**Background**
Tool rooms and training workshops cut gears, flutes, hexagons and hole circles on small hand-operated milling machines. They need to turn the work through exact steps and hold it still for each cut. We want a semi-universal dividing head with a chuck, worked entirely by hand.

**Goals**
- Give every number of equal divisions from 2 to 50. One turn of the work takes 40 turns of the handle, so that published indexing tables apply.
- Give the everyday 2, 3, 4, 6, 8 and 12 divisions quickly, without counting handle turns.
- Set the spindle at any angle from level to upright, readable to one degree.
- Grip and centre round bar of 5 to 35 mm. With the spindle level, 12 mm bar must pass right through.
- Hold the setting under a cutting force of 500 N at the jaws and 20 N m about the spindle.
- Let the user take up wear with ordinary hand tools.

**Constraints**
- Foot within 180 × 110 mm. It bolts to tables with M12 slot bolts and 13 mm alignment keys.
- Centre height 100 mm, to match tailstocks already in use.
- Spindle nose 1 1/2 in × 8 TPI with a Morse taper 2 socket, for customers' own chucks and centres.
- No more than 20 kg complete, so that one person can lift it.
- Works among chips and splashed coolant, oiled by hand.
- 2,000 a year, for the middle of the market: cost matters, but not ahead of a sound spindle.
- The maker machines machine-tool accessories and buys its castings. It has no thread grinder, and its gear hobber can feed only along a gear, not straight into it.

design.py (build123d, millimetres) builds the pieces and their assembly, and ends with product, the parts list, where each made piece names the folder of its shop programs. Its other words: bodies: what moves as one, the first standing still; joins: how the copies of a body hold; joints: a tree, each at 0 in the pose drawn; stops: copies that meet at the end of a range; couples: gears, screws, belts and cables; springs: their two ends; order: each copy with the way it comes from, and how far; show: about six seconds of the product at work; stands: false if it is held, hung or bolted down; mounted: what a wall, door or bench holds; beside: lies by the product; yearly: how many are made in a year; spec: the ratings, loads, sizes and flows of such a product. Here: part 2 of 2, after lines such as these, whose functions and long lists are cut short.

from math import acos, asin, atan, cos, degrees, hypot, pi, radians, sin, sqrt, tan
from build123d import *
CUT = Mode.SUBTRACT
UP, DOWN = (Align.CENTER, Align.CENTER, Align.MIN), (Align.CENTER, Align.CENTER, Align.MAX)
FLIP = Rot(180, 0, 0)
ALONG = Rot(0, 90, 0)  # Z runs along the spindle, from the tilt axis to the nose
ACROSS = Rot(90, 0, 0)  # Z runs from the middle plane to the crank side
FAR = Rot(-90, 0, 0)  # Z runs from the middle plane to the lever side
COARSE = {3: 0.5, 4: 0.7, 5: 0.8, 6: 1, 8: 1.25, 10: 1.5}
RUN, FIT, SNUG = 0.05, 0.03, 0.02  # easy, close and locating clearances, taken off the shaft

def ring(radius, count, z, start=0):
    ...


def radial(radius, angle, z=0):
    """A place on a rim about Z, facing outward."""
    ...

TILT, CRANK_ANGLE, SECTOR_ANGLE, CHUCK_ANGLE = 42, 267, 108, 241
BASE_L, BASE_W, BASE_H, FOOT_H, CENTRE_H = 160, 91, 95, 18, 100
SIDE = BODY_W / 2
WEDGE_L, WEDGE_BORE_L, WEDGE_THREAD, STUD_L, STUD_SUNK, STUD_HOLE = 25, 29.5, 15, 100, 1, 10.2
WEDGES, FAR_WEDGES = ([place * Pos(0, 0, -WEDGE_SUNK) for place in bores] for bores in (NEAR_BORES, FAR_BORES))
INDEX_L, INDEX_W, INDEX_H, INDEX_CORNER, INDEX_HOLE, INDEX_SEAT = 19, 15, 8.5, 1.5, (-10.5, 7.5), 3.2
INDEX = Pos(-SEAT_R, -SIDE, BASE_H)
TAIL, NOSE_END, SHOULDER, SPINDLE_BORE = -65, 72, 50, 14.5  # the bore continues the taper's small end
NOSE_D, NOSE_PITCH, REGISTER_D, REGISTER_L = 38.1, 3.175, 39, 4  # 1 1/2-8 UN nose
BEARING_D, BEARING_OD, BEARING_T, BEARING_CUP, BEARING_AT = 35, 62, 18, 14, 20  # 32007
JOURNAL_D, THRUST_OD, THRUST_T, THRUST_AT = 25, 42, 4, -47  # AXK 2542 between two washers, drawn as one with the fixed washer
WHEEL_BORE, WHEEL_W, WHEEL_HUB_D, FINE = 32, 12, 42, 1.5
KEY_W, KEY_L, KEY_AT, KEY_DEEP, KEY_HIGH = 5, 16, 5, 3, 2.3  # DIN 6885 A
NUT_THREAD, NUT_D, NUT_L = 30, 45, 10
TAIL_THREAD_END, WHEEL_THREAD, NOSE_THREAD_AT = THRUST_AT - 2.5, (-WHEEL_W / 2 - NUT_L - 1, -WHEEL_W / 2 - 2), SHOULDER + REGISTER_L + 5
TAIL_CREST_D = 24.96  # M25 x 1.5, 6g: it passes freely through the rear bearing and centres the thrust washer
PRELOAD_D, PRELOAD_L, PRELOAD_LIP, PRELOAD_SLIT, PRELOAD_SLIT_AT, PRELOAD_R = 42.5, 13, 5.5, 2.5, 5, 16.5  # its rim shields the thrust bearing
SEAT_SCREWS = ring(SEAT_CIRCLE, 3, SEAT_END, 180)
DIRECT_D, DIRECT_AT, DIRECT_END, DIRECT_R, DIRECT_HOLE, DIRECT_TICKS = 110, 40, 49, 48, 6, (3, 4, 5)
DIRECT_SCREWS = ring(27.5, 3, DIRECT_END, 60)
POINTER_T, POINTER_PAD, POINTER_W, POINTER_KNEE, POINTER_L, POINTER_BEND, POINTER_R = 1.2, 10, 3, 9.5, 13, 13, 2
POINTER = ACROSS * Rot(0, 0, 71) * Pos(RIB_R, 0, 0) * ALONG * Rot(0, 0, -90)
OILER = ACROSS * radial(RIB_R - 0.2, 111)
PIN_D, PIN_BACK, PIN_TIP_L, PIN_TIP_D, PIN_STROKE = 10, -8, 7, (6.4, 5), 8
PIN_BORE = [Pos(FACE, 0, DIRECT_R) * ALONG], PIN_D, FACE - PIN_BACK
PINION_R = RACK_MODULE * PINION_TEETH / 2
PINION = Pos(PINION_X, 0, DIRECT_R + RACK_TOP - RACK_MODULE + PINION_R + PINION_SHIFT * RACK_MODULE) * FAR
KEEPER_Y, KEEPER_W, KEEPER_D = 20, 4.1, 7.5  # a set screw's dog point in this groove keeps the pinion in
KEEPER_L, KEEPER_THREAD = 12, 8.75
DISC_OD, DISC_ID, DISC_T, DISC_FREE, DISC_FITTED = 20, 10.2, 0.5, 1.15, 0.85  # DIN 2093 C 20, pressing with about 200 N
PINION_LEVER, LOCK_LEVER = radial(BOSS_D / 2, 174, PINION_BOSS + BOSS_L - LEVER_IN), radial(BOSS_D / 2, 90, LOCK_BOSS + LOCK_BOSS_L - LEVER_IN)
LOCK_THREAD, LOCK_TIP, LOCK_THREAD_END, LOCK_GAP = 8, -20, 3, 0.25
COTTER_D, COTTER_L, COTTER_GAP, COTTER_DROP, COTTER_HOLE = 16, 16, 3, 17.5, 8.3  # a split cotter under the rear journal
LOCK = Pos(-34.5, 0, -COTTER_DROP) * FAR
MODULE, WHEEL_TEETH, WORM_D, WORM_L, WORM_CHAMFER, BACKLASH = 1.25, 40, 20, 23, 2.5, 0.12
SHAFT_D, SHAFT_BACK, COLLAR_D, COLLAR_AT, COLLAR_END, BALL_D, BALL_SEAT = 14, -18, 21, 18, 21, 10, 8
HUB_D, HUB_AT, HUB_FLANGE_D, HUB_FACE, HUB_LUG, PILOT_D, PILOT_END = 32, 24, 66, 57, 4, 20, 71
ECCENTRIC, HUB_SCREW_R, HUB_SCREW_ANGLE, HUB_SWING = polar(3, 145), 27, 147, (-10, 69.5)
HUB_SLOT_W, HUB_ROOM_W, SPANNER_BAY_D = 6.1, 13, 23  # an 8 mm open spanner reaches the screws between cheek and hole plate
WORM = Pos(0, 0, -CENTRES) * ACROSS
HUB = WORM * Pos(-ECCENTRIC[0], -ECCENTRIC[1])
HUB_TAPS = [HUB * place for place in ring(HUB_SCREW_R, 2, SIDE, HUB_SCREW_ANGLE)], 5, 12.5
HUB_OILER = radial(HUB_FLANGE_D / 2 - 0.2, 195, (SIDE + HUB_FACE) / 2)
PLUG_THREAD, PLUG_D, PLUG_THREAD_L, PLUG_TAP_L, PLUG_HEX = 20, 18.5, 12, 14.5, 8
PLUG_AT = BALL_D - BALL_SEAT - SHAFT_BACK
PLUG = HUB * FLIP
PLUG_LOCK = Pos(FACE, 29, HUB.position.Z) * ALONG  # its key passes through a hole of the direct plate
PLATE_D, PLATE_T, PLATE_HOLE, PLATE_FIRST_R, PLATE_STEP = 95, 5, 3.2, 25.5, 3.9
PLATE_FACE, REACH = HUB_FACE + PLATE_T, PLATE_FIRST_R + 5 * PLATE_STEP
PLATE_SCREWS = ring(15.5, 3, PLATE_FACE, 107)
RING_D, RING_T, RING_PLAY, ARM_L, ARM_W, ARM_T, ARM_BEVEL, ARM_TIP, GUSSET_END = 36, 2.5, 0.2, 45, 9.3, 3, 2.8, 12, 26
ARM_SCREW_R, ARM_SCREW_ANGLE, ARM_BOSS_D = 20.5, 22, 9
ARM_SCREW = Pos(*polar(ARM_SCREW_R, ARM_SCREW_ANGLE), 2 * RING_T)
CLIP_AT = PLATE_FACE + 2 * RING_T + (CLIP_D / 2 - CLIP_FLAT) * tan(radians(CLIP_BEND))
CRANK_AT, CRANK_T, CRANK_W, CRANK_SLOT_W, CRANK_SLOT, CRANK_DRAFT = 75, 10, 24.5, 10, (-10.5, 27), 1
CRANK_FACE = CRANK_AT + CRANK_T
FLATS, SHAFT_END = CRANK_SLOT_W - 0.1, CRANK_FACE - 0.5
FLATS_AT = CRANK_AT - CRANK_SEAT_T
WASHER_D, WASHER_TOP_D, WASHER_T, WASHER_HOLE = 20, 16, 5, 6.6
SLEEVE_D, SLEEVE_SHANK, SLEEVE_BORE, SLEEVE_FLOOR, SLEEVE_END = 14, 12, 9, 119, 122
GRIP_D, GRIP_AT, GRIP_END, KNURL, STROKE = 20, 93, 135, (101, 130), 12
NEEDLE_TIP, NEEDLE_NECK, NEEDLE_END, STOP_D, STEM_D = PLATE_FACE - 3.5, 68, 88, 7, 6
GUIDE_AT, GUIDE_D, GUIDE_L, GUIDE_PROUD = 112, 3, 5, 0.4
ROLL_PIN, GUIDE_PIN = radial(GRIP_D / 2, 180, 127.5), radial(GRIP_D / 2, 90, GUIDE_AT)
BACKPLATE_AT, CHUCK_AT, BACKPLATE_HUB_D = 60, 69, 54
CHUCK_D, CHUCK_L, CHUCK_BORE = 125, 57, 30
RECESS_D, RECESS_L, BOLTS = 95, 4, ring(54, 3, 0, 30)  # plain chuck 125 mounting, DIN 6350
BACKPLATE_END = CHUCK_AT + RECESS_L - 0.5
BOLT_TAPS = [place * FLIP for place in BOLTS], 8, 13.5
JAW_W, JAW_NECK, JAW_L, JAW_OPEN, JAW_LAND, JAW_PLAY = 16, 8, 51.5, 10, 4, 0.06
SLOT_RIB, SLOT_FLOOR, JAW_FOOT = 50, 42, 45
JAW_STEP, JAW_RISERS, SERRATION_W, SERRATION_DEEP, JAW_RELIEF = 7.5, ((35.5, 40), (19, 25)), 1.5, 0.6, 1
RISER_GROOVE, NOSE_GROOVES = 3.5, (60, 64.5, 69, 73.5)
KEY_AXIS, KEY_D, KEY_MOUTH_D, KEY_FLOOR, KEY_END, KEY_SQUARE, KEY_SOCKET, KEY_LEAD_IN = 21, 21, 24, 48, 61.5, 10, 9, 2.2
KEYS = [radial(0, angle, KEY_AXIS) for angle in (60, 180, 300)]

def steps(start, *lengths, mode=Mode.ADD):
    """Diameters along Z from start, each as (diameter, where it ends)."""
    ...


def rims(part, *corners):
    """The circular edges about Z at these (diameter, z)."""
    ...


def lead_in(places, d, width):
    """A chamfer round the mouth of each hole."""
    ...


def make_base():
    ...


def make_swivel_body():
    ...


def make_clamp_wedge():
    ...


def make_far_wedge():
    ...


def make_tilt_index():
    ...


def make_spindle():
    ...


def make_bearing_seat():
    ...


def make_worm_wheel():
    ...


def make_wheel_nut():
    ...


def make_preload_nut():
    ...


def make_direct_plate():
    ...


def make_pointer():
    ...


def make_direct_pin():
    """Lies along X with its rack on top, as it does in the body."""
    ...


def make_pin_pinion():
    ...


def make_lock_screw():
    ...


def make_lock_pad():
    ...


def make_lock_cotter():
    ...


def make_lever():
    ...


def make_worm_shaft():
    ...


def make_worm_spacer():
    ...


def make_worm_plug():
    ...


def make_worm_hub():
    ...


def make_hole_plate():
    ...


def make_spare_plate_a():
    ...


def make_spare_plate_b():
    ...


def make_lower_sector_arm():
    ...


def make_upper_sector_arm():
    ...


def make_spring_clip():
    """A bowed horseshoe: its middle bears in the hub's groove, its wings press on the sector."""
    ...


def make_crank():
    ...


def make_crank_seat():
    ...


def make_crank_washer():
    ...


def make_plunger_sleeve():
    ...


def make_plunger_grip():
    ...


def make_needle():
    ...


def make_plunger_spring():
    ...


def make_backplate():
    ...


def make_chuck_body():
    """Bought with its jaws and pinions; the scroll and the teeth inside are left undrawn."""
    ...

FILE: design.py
def make_jaw():
    """Along +X of the chuck."""
    end, half, top = JAW_OPEN + JAW_L, (JAW_W - JAW_PLAY) / 2, CHUCK_L + 3 * JAW_STEP
    nose = JAW_OPEN + (half - JAW_LAND / 2) / tan(radians(60))
    with BuildPart() as jaw:
        with BuildSketch(Plane.XY.offset(JAW_FOOT)):
            Polygon((JAW_OPEN, -JAW_LAND / 2), (nose, -half), (end, -half), (end, half), (nose, half), (JAW_OPEN, JAW_LAND / 2), align=None)
        extrude(amount=top - JAW_FOOT)
        with Locations(*[(0, side * (JAW_W + JAW_NECK - 2 * JAW_PLAY) / 2, SLOT_RIB - JAW_PLAY) for side in (-1, 1)]):
            Box(2 * end, JAW_W, CHUCK_L - SLOT_RIB + 2 * JAW_PLAY, align=UP, mode=CUT)
        for k, (riser, radius) in enumerate(JAW_RISERS, 1):
            tread = CHUCK_L + k * JAW_STEP
            for z, height, inset in ((tread, 2 * JAW_STEP, 0), (tread, SERRATION_W, JAW_RELIEF), (tread + RISER_GROOVE, SERRATION_W, SERRATION_DEEP)):
                with BuildSketch(Plane.XY.offset(z)):
                    with Locations((JAW_OPEN + riser - 5, 0)):
                        Rectangle(JAW_L, JAW_W, align=(Align.MIN, Align.CENTER))
                    with Locations((JAW_OPEN + riser - radius, 0)):
                        Circle(radius - inset, mode=CUT)
                extrude(amount=height, mode=CUT)
        with Locations(*[(JAW_OPEN, 0, z) for z in NOSE_GROOVES]):
            Box(2 * SERRATION_DEEP, JAW_W, SERRATION_W, align=UP, mode=CUT)
    return jaw.part


def make_bevel_pinion():
    """Z runs outward from the chuck's axis."""
    with BuildPart() as pinion:
        steps(KEY_FLOOR, (KEY_D - 2 * RUN, KEY_END))
        chamfer(rims(pinion, (KEY_D - 2 * RUN, KEY_END)), 1)
        with Locations((0, 0, KEY_END)):
            Box(KEY_SQUARE, KEY_SQUARE, KEY_SOCKET, align=DOWN, mode=CUT)
        lead_in([Pos(0, 0, KEY_END)], KEY_SQUARE, KEY_LEAD_IN)
    return pinion.part


# Bought parts

def washer(bore, d, thickness):
    with BuildPart() as part:
        steps(0, (d, thickness))
        steps(0, (bore, thickness), mode=CUT)
    return part.part


def make_clamp_stud():
    with BuildPart() as stud:
        steps(-STUD_L, (10, 0))
        chamfer(rims(stud, (10, -STUD_L)), 0.6)
    return stud.part


def make_guide_pin():
    with BuildPart() as pin:
        steps(0, (GUIDE_D, GUIDE_L))
        chamfer(pin.edges().filter_by(GeomType.CIRCLE), 0.3)
    return pin.part


def make_disc_spring():
    """At its free height, so that its rim stands 0.3 into the pinion's boss."""
    with BuildPart() as disc:
        with BuildSketch(Plane.XZ):
            Polygon((DISC_ID / 2, 0), (DISC_OD / 2, DISC_FREE - DISC_T), (DISC_OD / 2, DISC_FREE), (DISC_ID / 2, DISC_T), align=None)
        revolve(axis=Axis.Z)
    return disc.part


def make_roll_pin():
    """ISO 8752, 3 x 16."""
    with BuildPart() as part:
        steps(-16, (3, 0))
        chamfer(part.edges().filter_by(GeomType.CIRCLE), 0.6, 0.3)
        steps(-16, (1.8, 0), mode=CUT)
        with Locations((0, -1.5, 0)):
            Box(0.36, 3, 16, align=DOWN, mode=CUT)
    return part.part


def socket_screw(size, length, head="cap"):
    across, top = 1.5 * size + 1, size * (head == "cap")
    key = {"cap": size - 1, "countersunk": 2.5, "set": size / 2}[head]
    with BuildPart() as screw:
        steps(-length, (size, 0))
        chamfer(rims(screw, (size, -length)), 0.5)
        if head == "cap":
            steps(0, (across, size))
            chamfer(rims(screw, (across, size)), size / 10)
        if head == "countersunk":
            Cone(size / 2, 1.12 * size, 0.62 * size, align=DOWN)
        with BuildSketch(Plane.XY.offset(top)):
            RegularPolygon(key / 2, 6, major_radius=False)
        extrude(amount=-size / 2, mode=CUT)
    return screw.part


def make_pinion_keeper():
    """ISO 4028, M6 x 12."""
    with BuildPart() as screw:
        add(socket_screw(6, KEEPER_THREAD, "set"))
        steps(-KEEPER_L, (4, -KEEPER_THREAD))
    return screw.part


def hexagon(flats, height, size, length=0):
    """A bolt, or without a length a nut."""
    with BuildPart() as part:
        steps(0, (1.16 * flats, height))
        chamfer(part.edges().filter_by(GeomType.CIRCLE), 0.08 * flats)
        with BuildSketch():
            RegularPolygon(flats / 2, 6, major_radius=False)
        extrude(amount=height, mode=Mode.INTERSECT)
        steps(-length, (size, height), mode=Mode.ADD if length else CUT)
    return part.part


def make_sector_screw():
    with BuildPart() as screw:
        steps(-5, (3, 0), (5.6, 2.4))
        fillet(rims(screw, (5.6, 2.4)), 1.2)
        with Locations(*ring(0, 4, 2.4)[:2]):
            Box(3, 0.7, 1.5, align=DOWN, mode=CUT)
    return screw.part


def ball_oiler(d):
    with BuildPart() as oiler:
        steps(1 - d, (d + 0.015, 0))
        Cone(d / 5, d / 4, 0.6, align=DOWN, mode=CUT)
        with Locations((0, 0, -d / 5)):
            Sphere(d / 5.5)
    return oiler.part


def make_bearing_cup():
    with BuildPart() as cup:
        steps(0, (BEARING_OD, BEARING_CUP))
        chamfer(rims(cup, (BEARING_OD, 0)), 1)
        Cone(25.04, 29.04, BEARING_CUP, align=UP, mode=CUT)
    return cup.part


def make_bearing_cone():
    with BuildPart() as cone:
        with BuildSketch(Plane.XZ):
            Polygon((BEARING_D / 2, 0), (21, 0), (21, 1.75), (25.5, 1.75), (29, BEARING_CUP), (28, 16), (23, 16), (23, BEARING_T),
                    (BEARING_D / 2 + 1, BEARING_T), (BEARING_D / 2, BEARING_T - 1), align=None)
        revolve(axis=Axis.Z)
    return cone.part


def make_key():
    with BuildPart() as key:
        with BuildSketch():
            SlotOverall(KEY_L, KEY_W)
        extrude(amount=KEY_W)
    return key.part


# Where the units stand
HEAD = Pos(0, 0, CENTRE_H) * Rot(0, -TILT, 0)
SPINDLE = HEAD * ALONG
SHAFT = HEAD * WORM
SECTOR = SHAFT * Pos(0, 0, PLATE_FACE) * Rot(0, 0, SECTOR_ANGLE - TILT)
CRANK = SHAFT * Rot(0, 0, CRANK_ANGLE - TILT)
PLUNGER = CRANK * Pos(REACH, 0, 0)
CHUCK = SPINDLE * Rot(0, 0, CHUCK_ANGLE) * Pos(0, 0, CHUCK_AT)
SLACK_LOCK = HEAD * LOCK * Rot(0, 0, TILT)
PRELOAD = SPINDLE * Pos(0, 0, THRUST_AT - THRUST_T) * FLIP
JAWS = [CHUCK * Rot(0, 0, angle) for angle in (0, 120, 240)]
SPARES = Pos(-30, 135, -HUB_FACE)  # the other two hole plates lie behind the head

if __name__ == "__main__":
    near_wedge, far_wedge, lever, jaw, bevel_pinion = make_clamp_wedge(), make_far_wedge(), make_lever(), make_jaw(), make_bevel_pinion()
    assembly = Compound(children=[
        Location() * make_base(),  # Base-1
        *[place * near_wedge for place in WEDGES],  # Clamp wedge
        *[place * Pos(0, 0, -STUD_SUNK) * make_clamp_stud() for place in WEDGES],  # Clamp stud
        *[place * far_wedge for place in FAR_WEDGES],  # Far wedge
        *[place * washer(10.5, 20, 2) for place in FAR_WEDGES],  # Clamp washer
        *[place * Pos(0, 0, 2) * hexagon(16, 8.4, 10) for place in FAR_WEDGES],  # Clamp nut
        INDEX * make_tilt_index(),  # Tilt index-1
        INDEX * Pos(*INDEX_HOLE, INDEX_SEAT) * socket_screw(5, 10),  # Index screw-1
        HEAD * make_swivel_body(),  # Swivel body-1
        HEAD * OILER * ball_oiler(8),  # Body oiler-1
        HEAD * POINTER * make_pointer(),  # Pointer-1
        HEAD * POINTER * Pos(0, 0, POINTER_T) * socket_screw(4, 8),  # Pointer screw-1
        HEAD * Pos(0, 0, DIRECT_R) * make_direct_pin(),  # Direct pin-1
        HEAD * PINION * make_pin_pinion(),  # Pin pinion-1
        HEAD * PINION * Pos(0, 0, SIDE) * make_disc_spring(),  # Disc spring-1
        HEAD * PINION * Pos(KEEPER_D / 2 + 0.3 + KEEPER_L, 0, KEEPER_Y) * ALONG * make_pinion_keeper(),  # Pinion keeper-1
        SLACK_LOCK * make_lock_screw(),  # Lock screw-1
        HEAD * LOCK * make_lock_pad(),  # Lock pad-1
        HEAD * LOCK * Rot(0, 180, 0) * make_lock_cotter(),  # Lock cotter-1
        *[place * lever for place in (HEAD * PINION * PINION_LEVER, SLACK_LOCK * LOCK_LEVER)],  # Lever
        SPINDLE * make_spindle(),  # Spindle-1
        SPINDLE * Pos(0, 0, BEARING_AT) * make_bearing_cup(),  # Bearing cup-1
        SPINDLE * Pos(0, 0, BEARING_AT) * make_bearing_cone(),  # Bearing cone-1
        SPINDLE * make_bearing_seat(),  # Bearing seat-1
        *[SPINDLE * place * Pos(0, 0, -4) * socket_screw(4, 12) for place in SEAT_SCREWS],  # Seat screw
        SPINDLE * radial(WHEEL_BORE / 2 - KEY_DEEP, 0, KEY_AT) * make_key(),  # Key-1
        SPINDLE * make_worm_wheel(),  # Worm wheel-1
        SPINDLE * Pos(0, 0, -WHEEL_W / 2) * FLIP * make_wheel_nut(),  # Wheel nut-1
        PRELOAD * FLIP * Pos(0, 0, 1) * washer(JOURNAL_D + 0.2, THRUST_OD, THRUST_T - 1),  # Thrust needles-1
        PRELOAD * FLIP * washer(JOURNAL_D, THRUST_OD, 1),  # Thrust washer-1
        PRELOAD * make_preload_nut(),  # Preload nut-1
        PRELOAD * Pos(PRELOAD_R, 0, PRELOAD_L) * socket_screw(4, 8, "set"),  # Preload lock-1
        SPINDLE * make_direct_plate(),  # Direct plate-1
        *[SPINDLE * place * socket_screw(4, 10, "countersunk") for place in DIRECT_SCREWS],  # Direct plate screw
        CRANK * Rot(0, 0, 90) * make_worm_shaft(),  # Worm shaft-1
        SHAFT * make_worm_spacer(),  # Worm spacer-1
        SHAFT * Pos(0, 0, BALL_D / 2 - PLUG_AT) * Sphere(BALL_D / 2),  # Thrust ball-1
        HEAD * PLUG * make_worm_plug(),  # Worm plug-1
        HEAD * HUB * radial(PLUG_D / 2 - 0.3 + 16, 0, -PLUG_LOCK.position.Y) * socket_screw(5, 16, "set"),  # Plug lock-1
        HEAD * HUB * make_worm_hub(),  # Worm hub-1
        HEAD * HUB * HUB_OILER * ball_oiler(6),  # Hub oiler-1
        *[HEAD * place * Pos(0, 0, HUB_LUG) * washer(5.3, 10, 1) for place in HUB_TAPS[0]],  # Hub washer
        *[HEAD * place * Pos(0, 0, HUB_LUG + 1) * hexagon(8, 3.5, 5, 16) for place in HUB_TAPS[0]],  # Hub screw
        SHAFT * make_hole_plate(),  # Hole plate-1
        *[SHAFT * place * socket_screw(4, 10, "countersunk") for place in PLATE_SCREWS],  # Hole plate screw
        SECTOR * make_lower_sector_arm(),  # Lower sector arm-1
        SECTOR * make_upper_sector_arm(),  # Upper sector arm-1
        SECTOR * ARM_SCREW * washer(3.7, 11, 0.8),  # Sector washer-1
        SECTOR * ARM_SCREW * Pos(0, 0, 0.8) * make_sector_screw(),  # Sector screw-1
        SECTOR * Pos(0, 0, CLIP_AT - PLATE_FACE) * Rot(0, 0, ARM_SCREW_ANGLE) * make_spring_clip(),  # Spring clip-1
        CRANK * Pos(0, 0, FLATS_AT) * make_crank_seat(),  # Crank seat-1
        CRANK * Pos(0, 0, CRANK_AT) * make_crank(),  # Crank-1
        CRANK * Pos(0, 0, CRANK_FACE) * make_crank_washer(),  # Crank washer-1
        CRANK * Pos(0, 0, CRANK_FACE + WASHER_T) * socket_screw(6, 12),  # Crank screw-1
        PLUNGER * make_plunger_sleeve(),  # Plunger sleeve-1
        PLUNGER * GUIDE_PIN * Pos(0, 0, GUIDE_PROUD - GUIDE_L) * make_guide_pin(),  # Guide pin-1
        PLUNGER * make_needle(),  # Needle-1
        PLUNGER * Pos(0, 0, NEEDLE_END) * make_plunger_spring(),  # Plunger spring-1
        PLUNGER * make_plunger_grip(),  # Plunger grip-1
        PLUNGER * ROLL_PIN * Pos(0, 0, -2) * make_roll_pin(),  # Roll pin-1
        CHUCK * Pos(0, 0, -CHUCK_AT) * make_backplate(),  # Backplate-1
        *[CHUCK * place * Pos(0, 0, BACKPLATE_AT - CHUCK_AT) * FLIP * hexagon(13, 5.3, 8, 20) for place in BOLTS],  # Chuck bolt
        CHUCK * make_chuck_body(),  # Chuck body-1
        JAWS[0] * jaw,  # Jaw a-1
        JAWS[1] * jaw,  # Jaw b-1
        JAWS[2] * jaw,  # Jaw c-1
        *[CHUCK * place * bevel_pinion for place in KEYS],  # Bevel pinion
        SPARES * make_spare_plate_a(),  # Spare plate a-1
        SPARES * Pos(0, 0, PLATE_T) * make_spare_plate_b(),  # Spare plate b-1
    ])


def made(name, material, finish, *threads, **more):
    return {name: {"folder": name.lower().replace(" ", "_"), "material": material, "finish": finish, **({"threads": list(threads)} if threads else {}), **more}}


def bought(name, what, finish="blackened steel", **more):
    return {name: {"bought": what, "finish": finish, **more}}


def thread(male, d, pitch, start, end, place=Location()):
    """Along the Z axis of a place."""
    return {"male": male, "d": d, "pitch": pitch, "from": list((place * Pos(0, 0, start)).position), "to": list((place * Pos(0, 0, end)).position)}


def way(place, x=0, y=0, z=1):
    """A direction of that place, in the product."""
    return list((place * Pos(x, y, z)).position - place.position)


def joint(name, kind, on, moves, place, travel=None, **more):
    """A joint on the Z axis of a place."""
    return {"name": name, "type": kind, "on": on, "moves": moves, "at": list(place.position), "axis": way(place), **({"range": list(travel)} if travel else {}), **more}


def put(names, place, travel, sign=1, **more):
    """A step in which these copies come in along the Z axis of a place."""
    return {"put": names.split(", ") if isinstance(names, str) else names, "from": way(place, z=sign), "travel": travel, **more}


def copies(name, count):
    return [f"{name}-{k + 1}" for k in range(count)]


IRON, STEEL, FREE_CUTTING, CASE_STEEL = "cast iron GJL-300", "steel C45", "free-cutting steel 11SMnPb30", "case-hardening steel 16MnCr5"
BRASS, BRONZE, GROUND, BLACK = "brass C360", "bronze CuAl10", "ground steel", "blackened steel"
BEARING, THRUST = "taper roller bearing 32007, 35 x 62 x 18", "needle thrust bearing AXK 2542 with washers, 25 x 42 x 4"
SCROLL_CHUCK = "self-centring scroll chuck DIN 6350, 125 x 57, three jaws, recess 95, bore 30, key 10"
CHUCK_PARTS = ["Chuck body-1", "Jaw a-1", "Jaw b-1", "Jaw c-1", *copies("Bevel pinion", 3)]
PIN_TURN, LOCK_TURN = degrees(PIN_STROKE / PINION_R), 360 * LOCK_GAP / COARSE[LOCK_THREAD]
JAW_RANGE, JAW_RATIO = (JAW_LAND / 2 / tan(radians(60)) - JAW_OPEN, 20), 1.3 / 360  # inward until the jaws meet; 1.3 for a turn of the key
SHAFT_CORNER = sqrt(SHAFT_D ** 2 - FLATS ** 2) / 2 - sqrt(CRANK_SLOT_W ** 2 - FLATS ** 2) / 2
REACH_RANGE = SHAFT_CORNER - CRANK_SLOT[1], -SHAFT_CORNER - CRANK_SLOT[0]
SLOT_PLAY = degrees((HUB_SLOT_W - 5) / 2 / HUB_SCREW_R)
MESH_RANGE = -2, HUB_SWING[1] + SLOT_PLAY  # the worm binds first; the slots run on, for wear
PULLED = {"plunger.slide": STROKE}
SPREAD = ARM_SCREW_ANGLE + degrees(asin((ARM_W + ARM_BOSS_D / 2 + 0.1) / ARM_SCREW_R)) - 360

product = {
    "name": "Semi-universal dividing head",
    "yearly": 2000,
    "pieces": {
        **made("Base", IRON, GROUND),
        **made("Swivel body", IRON, GROUND, thread(False, PLUG_THREAD, FINE, SIDE - PLUG_TAP_L, SIDE, PLUG)),
        **made("Clamp wedge", STEEL, BLACK, thread(False, 10, COARSE[10], -WEDGE_THREAD, 0)),
        **made("Far wedge", STEEL, BLACK),
        **made("Tilt index", FREE_CUTTING, BLACK),
        **made("Spindle", CASE_STEEL, GROUND, thread(True, TAIL_CREST_D, FINE, TAIL, TAIL_THREAD_END), thread(True, NUT_THREAD, FINE, *WHEEL_THREAD),
               thread(True, NOSE_D, NOSE_PITCH, NOSE_THREAD_AT, NOSE_END)),
        **made("Bearing seat", STEEL, BLACK),
        **made("Worm wheel", BRONZE, "bronze"),
        **made("Wheel nut", FREE_CUTTING, BLACK, thread(False, NUT_THREAD, FINE, 0, NUT_L)),
        **made("Preload nut", STEEL, BLACK, thread(False, TAIL_CREST_D, FINE, 0, PRELOAD_L)),
        **made("Direct plate", STEEL, GROUND),
        **made("Pointer", "brass C260", "brass"),
        **made("Direct pin", CASE_STEEL, GROUND),
        **made("Pin pinion", CASE_STEEL, BLACK),
        **made("Lock screw", FREE_CUTTING, BLACK, thread(True, LOCK_THREAD, COARSE[LOCK_THREAD], LOCK_TIP, LOCK_THREAD_END)),
        **made("Lock pad", BRASS, "brass"),
        **made("Lock cotter", BRASS, "brass", thread(False, LOCK_THREAD, COARSE[LOCK_THREAD], COTTER_GAP, COTTER_GAP + COTTER_L)),
        **made("Lever", FREE_CUTTING, BLACK),
        **made("Worm shaft", "nitriding steel 31CrMoV9", BLACK),
        **made("Worm spacer", BRONZE, "bronze"),
        **made("Worm plug", CASE_STEEL, BLACK, thread(True, PLUG_THREAD, FINE, SIDE - PLUG_THREAD_L, SIDE)),
        **made("Worm hub", IRON, "cast iron"),
        **made("Hole plate", STEEL, GROUND), **made("Spare plate a", STEEL, GROUND), **made("Spare plate b", STEEL, GROUND),
        **made("Lower sector arm", "zinc", "satin nickel"),
        **made("Upper sector arm", "zinc", "satin nickel"),
        **made("Spring clip", "spring steel", BLACK, flexible=True),
        **made("Crank", "zinc", "satin nickel"),
        **made("Crank seat", "structural steel S355", BLACK),
        **made("Crank washer", FREE_CUTTING, BLACK),
        **made("Plunger sleeve", FREE_CUTTING, BLACK),
        **made("Plunger grip", FREE_CUTTING, BLACK),
        **made("Needle", CASE_STEEL, BLACK),
        **made("Plunger spring", "spring steel", "steel"),
        **made("Backplate", IRON, "cast iron", thread(False, NOSE_D, NOSE_PITCH, SHOULDER + REGISTER_L + 2, BACKPLATE_END)),
        **bought("Chuck body", SCROLL_CHUCK, GROUND, material="cast iron", grams=4000, threads=[thread(False, 8, COARSE[8], -BOLT_TAPS[2], 0, place) for place in BOLT_TAPS[0]]),
        **{f"Jaw {n}": {"bought": SCROLL_CHUCK, "finish": GROUND, "material": "hardened steel", "grams": 120} for n in "abc"},
        **bought("Bevel pinion", SCROLL_CHUCK, GROUND, inside=BLACK, material="hardened steel", grams=30),
        **bought("Disc spring", "disc spring DIN 2093 C, 20 x 10.2 x 0.5, 254 N", material="spring steel 51CrV4", grams=0.91, flexible=True),
        **bought("Clamp stud", f"ROD M10x{STUD_L}"), **bought("Clamp washer", "ISO7089 M10"), **bought("Clamp nut", "ISO4032 M10"), **bought("Index screw", "ISO4762 M5x10"),
        **bought("Pointer screw", "ISO4762 M4x8"), **bought("Hub washer", "ISO7089 M5"), **bought("Seat screw", "ISO4762 M4x12"),
        **bought("Preload lock", "ISO4026 M4x8"), **bought("Direct plate screw", "ISO10642 M4x10"), **bought("Thrust ball", "BALL 10", "steel"), **bought("Plug lock", "ISO4026 M5x16"),
        **bought("Hub screw", "ISO4017 M5x16"), **bought("Hole plate screw", "ISO10642 M4x10"), **bought("Sector screw", "ISO7045 M3x5"), **bought("Crank screw", "ISO4762 M6x12"),
        **bought("Guide pin", f"ISO2338 {GUIDE_D}x{GUIDE_L}"), **bought("Chuck bolt", "ISO4017 M8x20"),
        **bought("Body oiler", "press-in ball oiler 8 x 7", "brass", material="brass", grams=2), **bought("Hub oiler", "press-in ball oiler 6 x 5", "brass", material="brass", grams=1),
        **bought("Bearing cup", BEARING, GROUND, material="bearing steel 100Cr6", grams=75), **bought("Bearing cone", BEARING, GROUND, material="bearing steel 100Cr6", grams=150),
        **bought("Thrust needles", THRUST, GROUND, material="bearing steel 100Cr6", grams=14), **bought("Thrust washer", THRUST, GROUND, material="bearing steel 100Cr6", grams=7),
        **bought("Key", "parallel key DIN6885 A 5 x 5 x 16, steel C45", "bright steel", material=STEEL, grams=2.9),
        **bought("Sector washer", "large or penny washer ISO7093 M3.5, 11 x 0.8, zinc steel", "zinc steel", material="steel", grams=0.5),
        **bought("Pinion keeper", "dog point set screw ISO 4028 M6 x 12", material="steel", grams=1.7, threads=[thread(True, 6, COARSE[6], -KEEPER_THREAD, 0)]),
        **bought("Roll pin", "slotted spring pin ISO 8752 3 x 16, heavy duty, 6.32 kN", material="spring steel", grams=0.5),
    },
    "bodies": {
        "base": ["Base-1"],
        "head": ["Swivel body-1", "Body oiler-1", "Pointer-1", "Pointer screw-1", "Disc spring-1", "Pinion keeper-1", "Bearing cup-1", "Bearing seat-1", *copies("Seat screw", 3),
                 "Thrust needles-1", "Worm plug-1", "Plug lock-1", *copies("Hub washer", 2), *copies("Hub screw", 2), "Lock pad-1", "Lock cotter-1"],
        "spindle": ["Spindle-1", "Bearing cone-1", "Key-1", "Worm wheel-1", "Wheel nut-1", "Thrust washer-1", "Preload nut-1", "Preload lock-1", "Direct plate-1", *copies("Direct plate screw", 3),
                    "Backplate-1", *copies("Chuck bolt", 3), "Chuck body-1"],
        "direct pin": ["Direct pin-1"], "pin lever": ["Pin pinion-1", "Lever-1"], "lock": ["Lock screw-1", "Lever-2"],
        "hub": ["Worm hub-1", "Hub oiler-1", "Hole plate-1", *copies("Hole plate screw", 3)],
        "worm": ["Worm shaft-1", "Worm spacer-1", "Thrust ball-1", "Crank seat-1", "Crank washer-1", "Crank screw-1"],
        "crank": ["Crank-1", "Plunger sleeve-1", "Plunger spring-1"], "plunger": ["Needle-1", "Plunger grip-1", "Guide pin-1", "Roll pin-1"],
        "sector": ["Lower sector arm-1", "Sector washer-1", "Sector screw-1", "Spring clip-1"], "second arm": ["Upper sector arm-1"],
        **{f"jaw {n}": [f"Jaw {n}-1"] for n in "abc"}, **{f"pinion {k}": [f"Bevel pinion-{k}"] for k in (1, 2, 3)},
    },
    "joins": [["Body oiler-1", "Swivel body-1", "press"], ["Hub oiler-1", "Worm hub-1", "press"], ["Guide pin-1", "Plunger grip-1", "press"],
              ["Roll pin-1", "Plunger grip-1", "press"], ["Roll pin-1", "Needle-1", "press"], ["Bearing cone-1", "Spindle-1", "press"], ["Bearing cup-1", "Bearing seat-1", "press"],
              ["Plunger sleeve-1", "Crank-1", "press"], ["Lever-1", "Pin pinion-1", "press"], ["Lever-2", "Lock screw-1", "press"],
              ["Wheel nut-1", "Spindle-1", "glue"], ["Pinion keeper-1", "Swivel body-1", "glue"]],
    "joints": [
        joint("tilt", "hinge", "base", "head", HEAD * ACROSS, (-10 - TILT, 90 - TILT), holds_by=["Clamp wedge-1", "Swivel body-1"]),  # the ends of the scale, with no stop there
        joint("spindle", "hinge", "head", "spindle", SPINDLE),
        joint("mesh", "hinge", "head", "hub", HEAD * HUB, MESH_RANGE, holds_by=["Hub washer-1", "Worm hub-1"]),
        joint("crank", "hinge", "hub", "worm", SHAFT, after=PULLED, holds_by=["Needle-1", "Hole plate-1"]),
        joint("reach", "slide", "worm", "crank", CRANK * Pos(0, 0, CRANK_AT) * ALONG, REACH_RANGE, after=PULLED, holds_by=["Crank washer-1", "Crank-1"]),
        joint("plunger", "turn-slide", "crank", "plunger", PLUNGER * Pos(0, 0, NEEDLE_END), (0, STROKE), after=PULLED),
        joint("sector", "hinge", "hub", "sector", SECTOR, after=PULLED, holds_by=["Spring clip-1", "Worm hub-1"]),
        joint("spread", "hinge", "sector", "second arm", SECTOR, (SPREAD, 0), after=PULLED, holds_by=["Sector washer-1", "Upper sector arm-1"]),
        joint("pin lever", "hinge", "head", "pin lever", HEAD * PINION, (-PIN_TURN, 0), holds_by=["Disc spring-1", "Pin pinion-1"]),
        joint("direct pin", "slide", "head", "direct pin", HEAD * PIN_BORE[0][0], (0, PIN_STROKE)),
        joint("lock", "screw", "head", "lock", HEAD * LOCK * Pos(0, 0, -COTTER_GAP), (-LOCK_TURN, 360 * (-LOCK_TIP - COTTER_GAP) / COARSE[LOCK_THREAD]), pitch=COARSE[LOCK_THREAD], comes_out=True),
        # Inside the bought chuck, the scroll ties its three pinions and three jaws together
        joint("key", "hinge", "spindle", "pinion 1", CHUCK * KEYS[0], [x / JAW_RATIO for x in JAW_RANGE]),
        *[joint(f"pinion {k + 1}", "hinge", "spindle", f"pinion {k + 1}", CHUCK * KEYS[k]) for k in (1, 2)],
        *[joint(f"jaw {n}", "slide", "spindle", f"jaw {n}", place * Pos(CHUCK_BORE, 0, SLOT_RIB) * ALONG, JAW_RANGE, comes_out=True) for n, place in zip("abc", JAWS)],
    ],
    "stops": [
        {"joint": "plunger.slide", "at": 0, "between": ["Plunger grip-1", "Plunger sleeve-1"]}, {"joint": "plunger.slide", "at": STROKE, "between": ["Needle-1", "Plunger sleeve-1"]},
        {"joint": "direct pin", "at": 0, "between": ["Direct pin-1", "Swivel body-1"]}, {"joint": "direct pin", "at": PIN_STROKE, "between": ["Direct pin-1", "Direct plate-1"]},
        {"joint": "lock", "at": -LOCK_TURN, "between": ["Lock screw-1", "Lock pad-1"]},
        {"joint": "mesh", "at": MESH_RANGE[0], "between": ["Worm shaft-1", "Worm wheel-1"]}, {"joint": "mesh", "at": MESH_RANGE[1], "between": ["Worm hub-1", "Hub screw-1"]},
        *[{"joint": "reach", "at": at, "between": ["Crank-1", "Worm shaft-1"]} for at in REACH_RANGE],
        *[{"joint": "spread", "at": at, "between": ["Upper sector arm-1", "Lower sector arm-1"]} for at in (0, SPREAD)],
    ],
    "couples": [
        {"follows": "spindle", "drive": "crank", "ratio": 1 / WHEEL_TEETH, "between": ["Worm wheel-1", "Worm shaft-1"]},  # only while the worm is in mesh
        {"follows": "direct pin", "drive": "pin lever", "ratio": -PIN_STROKE / PIN_TURN, "between": ["Direct pin-1", "Pin pinion-1"]},
    ],
    "springs": [{"copy": "Plunger spring-1", "from": ["plunger", list((PLUNGER * Pos(0, 0, NEEDLE_END)).position)], "to": ["crank", list((PLUNGER * Pos(0, 0, SLEEVE_FLOOR)).position)]}],
    "order": [
        {"put": ["Base-1"]},
        {"group": "head", "steps": [
            {"put": ["Swivel body-1"]}, put("Body oiler-1", HEAD * OILER, 12), put("Direct pin-1", SPINDLE, 50), put("Disc spring-1", HEAD * FAR, 10),
            {"group": "pin lever", "steps": [{"put": ["Pin pinion-1"]}, put("Lever-1", HEAD * PINION * PINION_LEVER, 15)]},
            put("@pin lever", HEAD * FAR, 65), put("Pinion keeper-1", SPINDLE, 20), put("Lock cotter-1", HEAD * FAR, 70),
            {"group": "spindle", "steps": [
                {"put": ["Spindle-1"]}, put("Bearing cone-1, Bearing cup-1", SPINDLE, 110, -1), put("Bearing seat-1", SPINDLE, 110, -1),
                put("Key-1", SPINDLE * ALONG, 10), put("Worm wheel-1", SPINDLE, 90, -1), put("Wheel nut-1", SPINDLE, 65, -1)]},
            put("@spindle", SPINDLE, 105), put(copies("Seat screw", 3), SPINDLE, 20),
            put("Thrust needles-1, Thrust washer-1", SPINDLE, 30, -1), put("Preload nut-1", SPINDLE, 25, -1), put("Preload lock-1", SPINDLE, 15, -1),
            {"group": "lock", "steps": [{"put": ["Lock screw-1"]}, put("Lever-2", SLACK_LOCK * LOCK_LEVER, 15)]},
            put("Lock pad-1", HEAD * FAR, 50), put("@lock", HEAD * FAR, 75)]},
        put("@head", Rot(0, 23, 0), 130),
        put(copies("Clamp wedge", 2), ACROSS, 40), put(copies("Clamp stud", 2), FAR, 110), put(copies("Far wedge", 2), FAR, 45),
        put(copies("Clamp washer", 2), FAR, 20), put(copies("Clamp nut", 2), FAR, 20),
        put("Tilt index-1", ACROSS, 20), put("Index screw-1", Location(), 15),
        put("Worm plug-1", FAR, 30), put("Plug lock-1", SPINDLE, 25),
        {"group": "worm", "steps": [{"put": ["Worm shaft-1"]}, put("Thrust ball-1", FAR, 15), put("Worm spacer-1", ACROSS, 70)]},
        {"put": ["@worm"], "path": [way(HEAD, z=-3.3), [0, -75, 0]]},
        {"group": "hub", "steps": [{"put": ["Worm hub-1"]}, put("Hub oiler-1", HEAD * HUB * HUB_OILER, 10)]},
        put("@hub", ACROSS, 65), put(copies("Hub washer", 2), ACROSS, 15), put(copies("Hub screw", 2), ACROSS, 25),
        put("Direct plate-1", SPINDLE, 40), put(copies("Direct plate screw", 3), SPINDLE, 15), put("Pointer-1", HEAD * POINTER, 10), put("Pointer screw-1", HEAD * POINTER, 12),
        put("Hole plate-1", ACROSS, 35), put(copies("Hole plate screw", 3), ACROSS, 15), put("Lower sector arm-1", ACROSS, 30), put("Upper sector arm-1", ACROSS, 30),
        put("Sector washer-1", ACROSS, 10), put("Sector screw-1", ACROSS, 10), put("Spring clip-1", SECTOR * Rot(0, 0, ARM_SCREW_ANGLE) * ALONG, 30, -1),
        {"group": "crank", "steps": [
            {"put": ["Crank-1"]}, put("Plunger sleeve-1", ACROSS, 15), put("Plunger spring-1", FAR, 50), put("Needle-1", FAR, 65), put("Plunger grip-1", ACROSS, 45),
            put("Roll pin-1", PLUNGER * ROLL_PIN, 22), put("Guide pin-1", PLUNGER * GUIDE_PIN, 10)]},
        put("Crank seat-1", ACROSS, 15), put("@crank", ACROSS, 30), put("Crank washer-1", ACROSS, 10), put("Crank screw-1", ACROSS, 15),
        {"group": "chuck", "steps": [{"put": CHUCK_PARTS}, put("Backplate-1", CHUCK, 10, -1), put(copies("Chuck bolt", 3), CHUCK, 25, -1)]},
        put("@chuck", SPINDLE, 30), put("Spare plate a-1", Location(), 10), put("Spare plate b-1", Location(), 10),
    ],
    "show": [
        {"move": {"plunger.slide": STROKE}, "seconds": 0.5}, {"move": {"crank": 1080}, "seconds": 2.5, "steady": True}, {"move": {"plunger.slide": 0}, "seconds": 0.5},
        {"move": {**dict.fromkeys(("key", "pinion 2", "pinion 3"), -1800), **{f"jaw {n}": -1800 * JAW_RATIO for n in "abc"}}, "seconds": 1.2},
        {"move": {"tilt": -TILT}, "seconds": 1}, {"move": {"tilt": 90 - TILT}, "seconds": 1.3},
    ],
    "stands": False,
    "mounted": ["Base-1"],
    "beside": ["Spare plate a-1", "Spare plate b-1"],
    "spec": {
        "mates": [["Spindle-1", "MT2 socket", list((SPINDLE * Pos(0, 0, NOSE_END)).position), way(SPINDLE)],
                  ["Chuck body-1", "plain chuck 125", list(CHUCK.position), way(CHUCK, z=-1)], ["Backplate-1", "back plate 125", list(CHUCK.position), way(CHUCK)]],
        "grams": 18000,
        "work": [{"drive": "crank", "by": "hand", "out": "spindle", "travel": 360 / WHEEL_TEETH, "newtons": 20000}],
        "loads": [{"on": "Chuck body-1", "newtons": 500, "way": [0, 0, -1], "at": list((CHUCK * Pos(0, 0, CHUCK_L)).position)}, {"joint": "spindle", "newton_metres": 20}],
    },
}
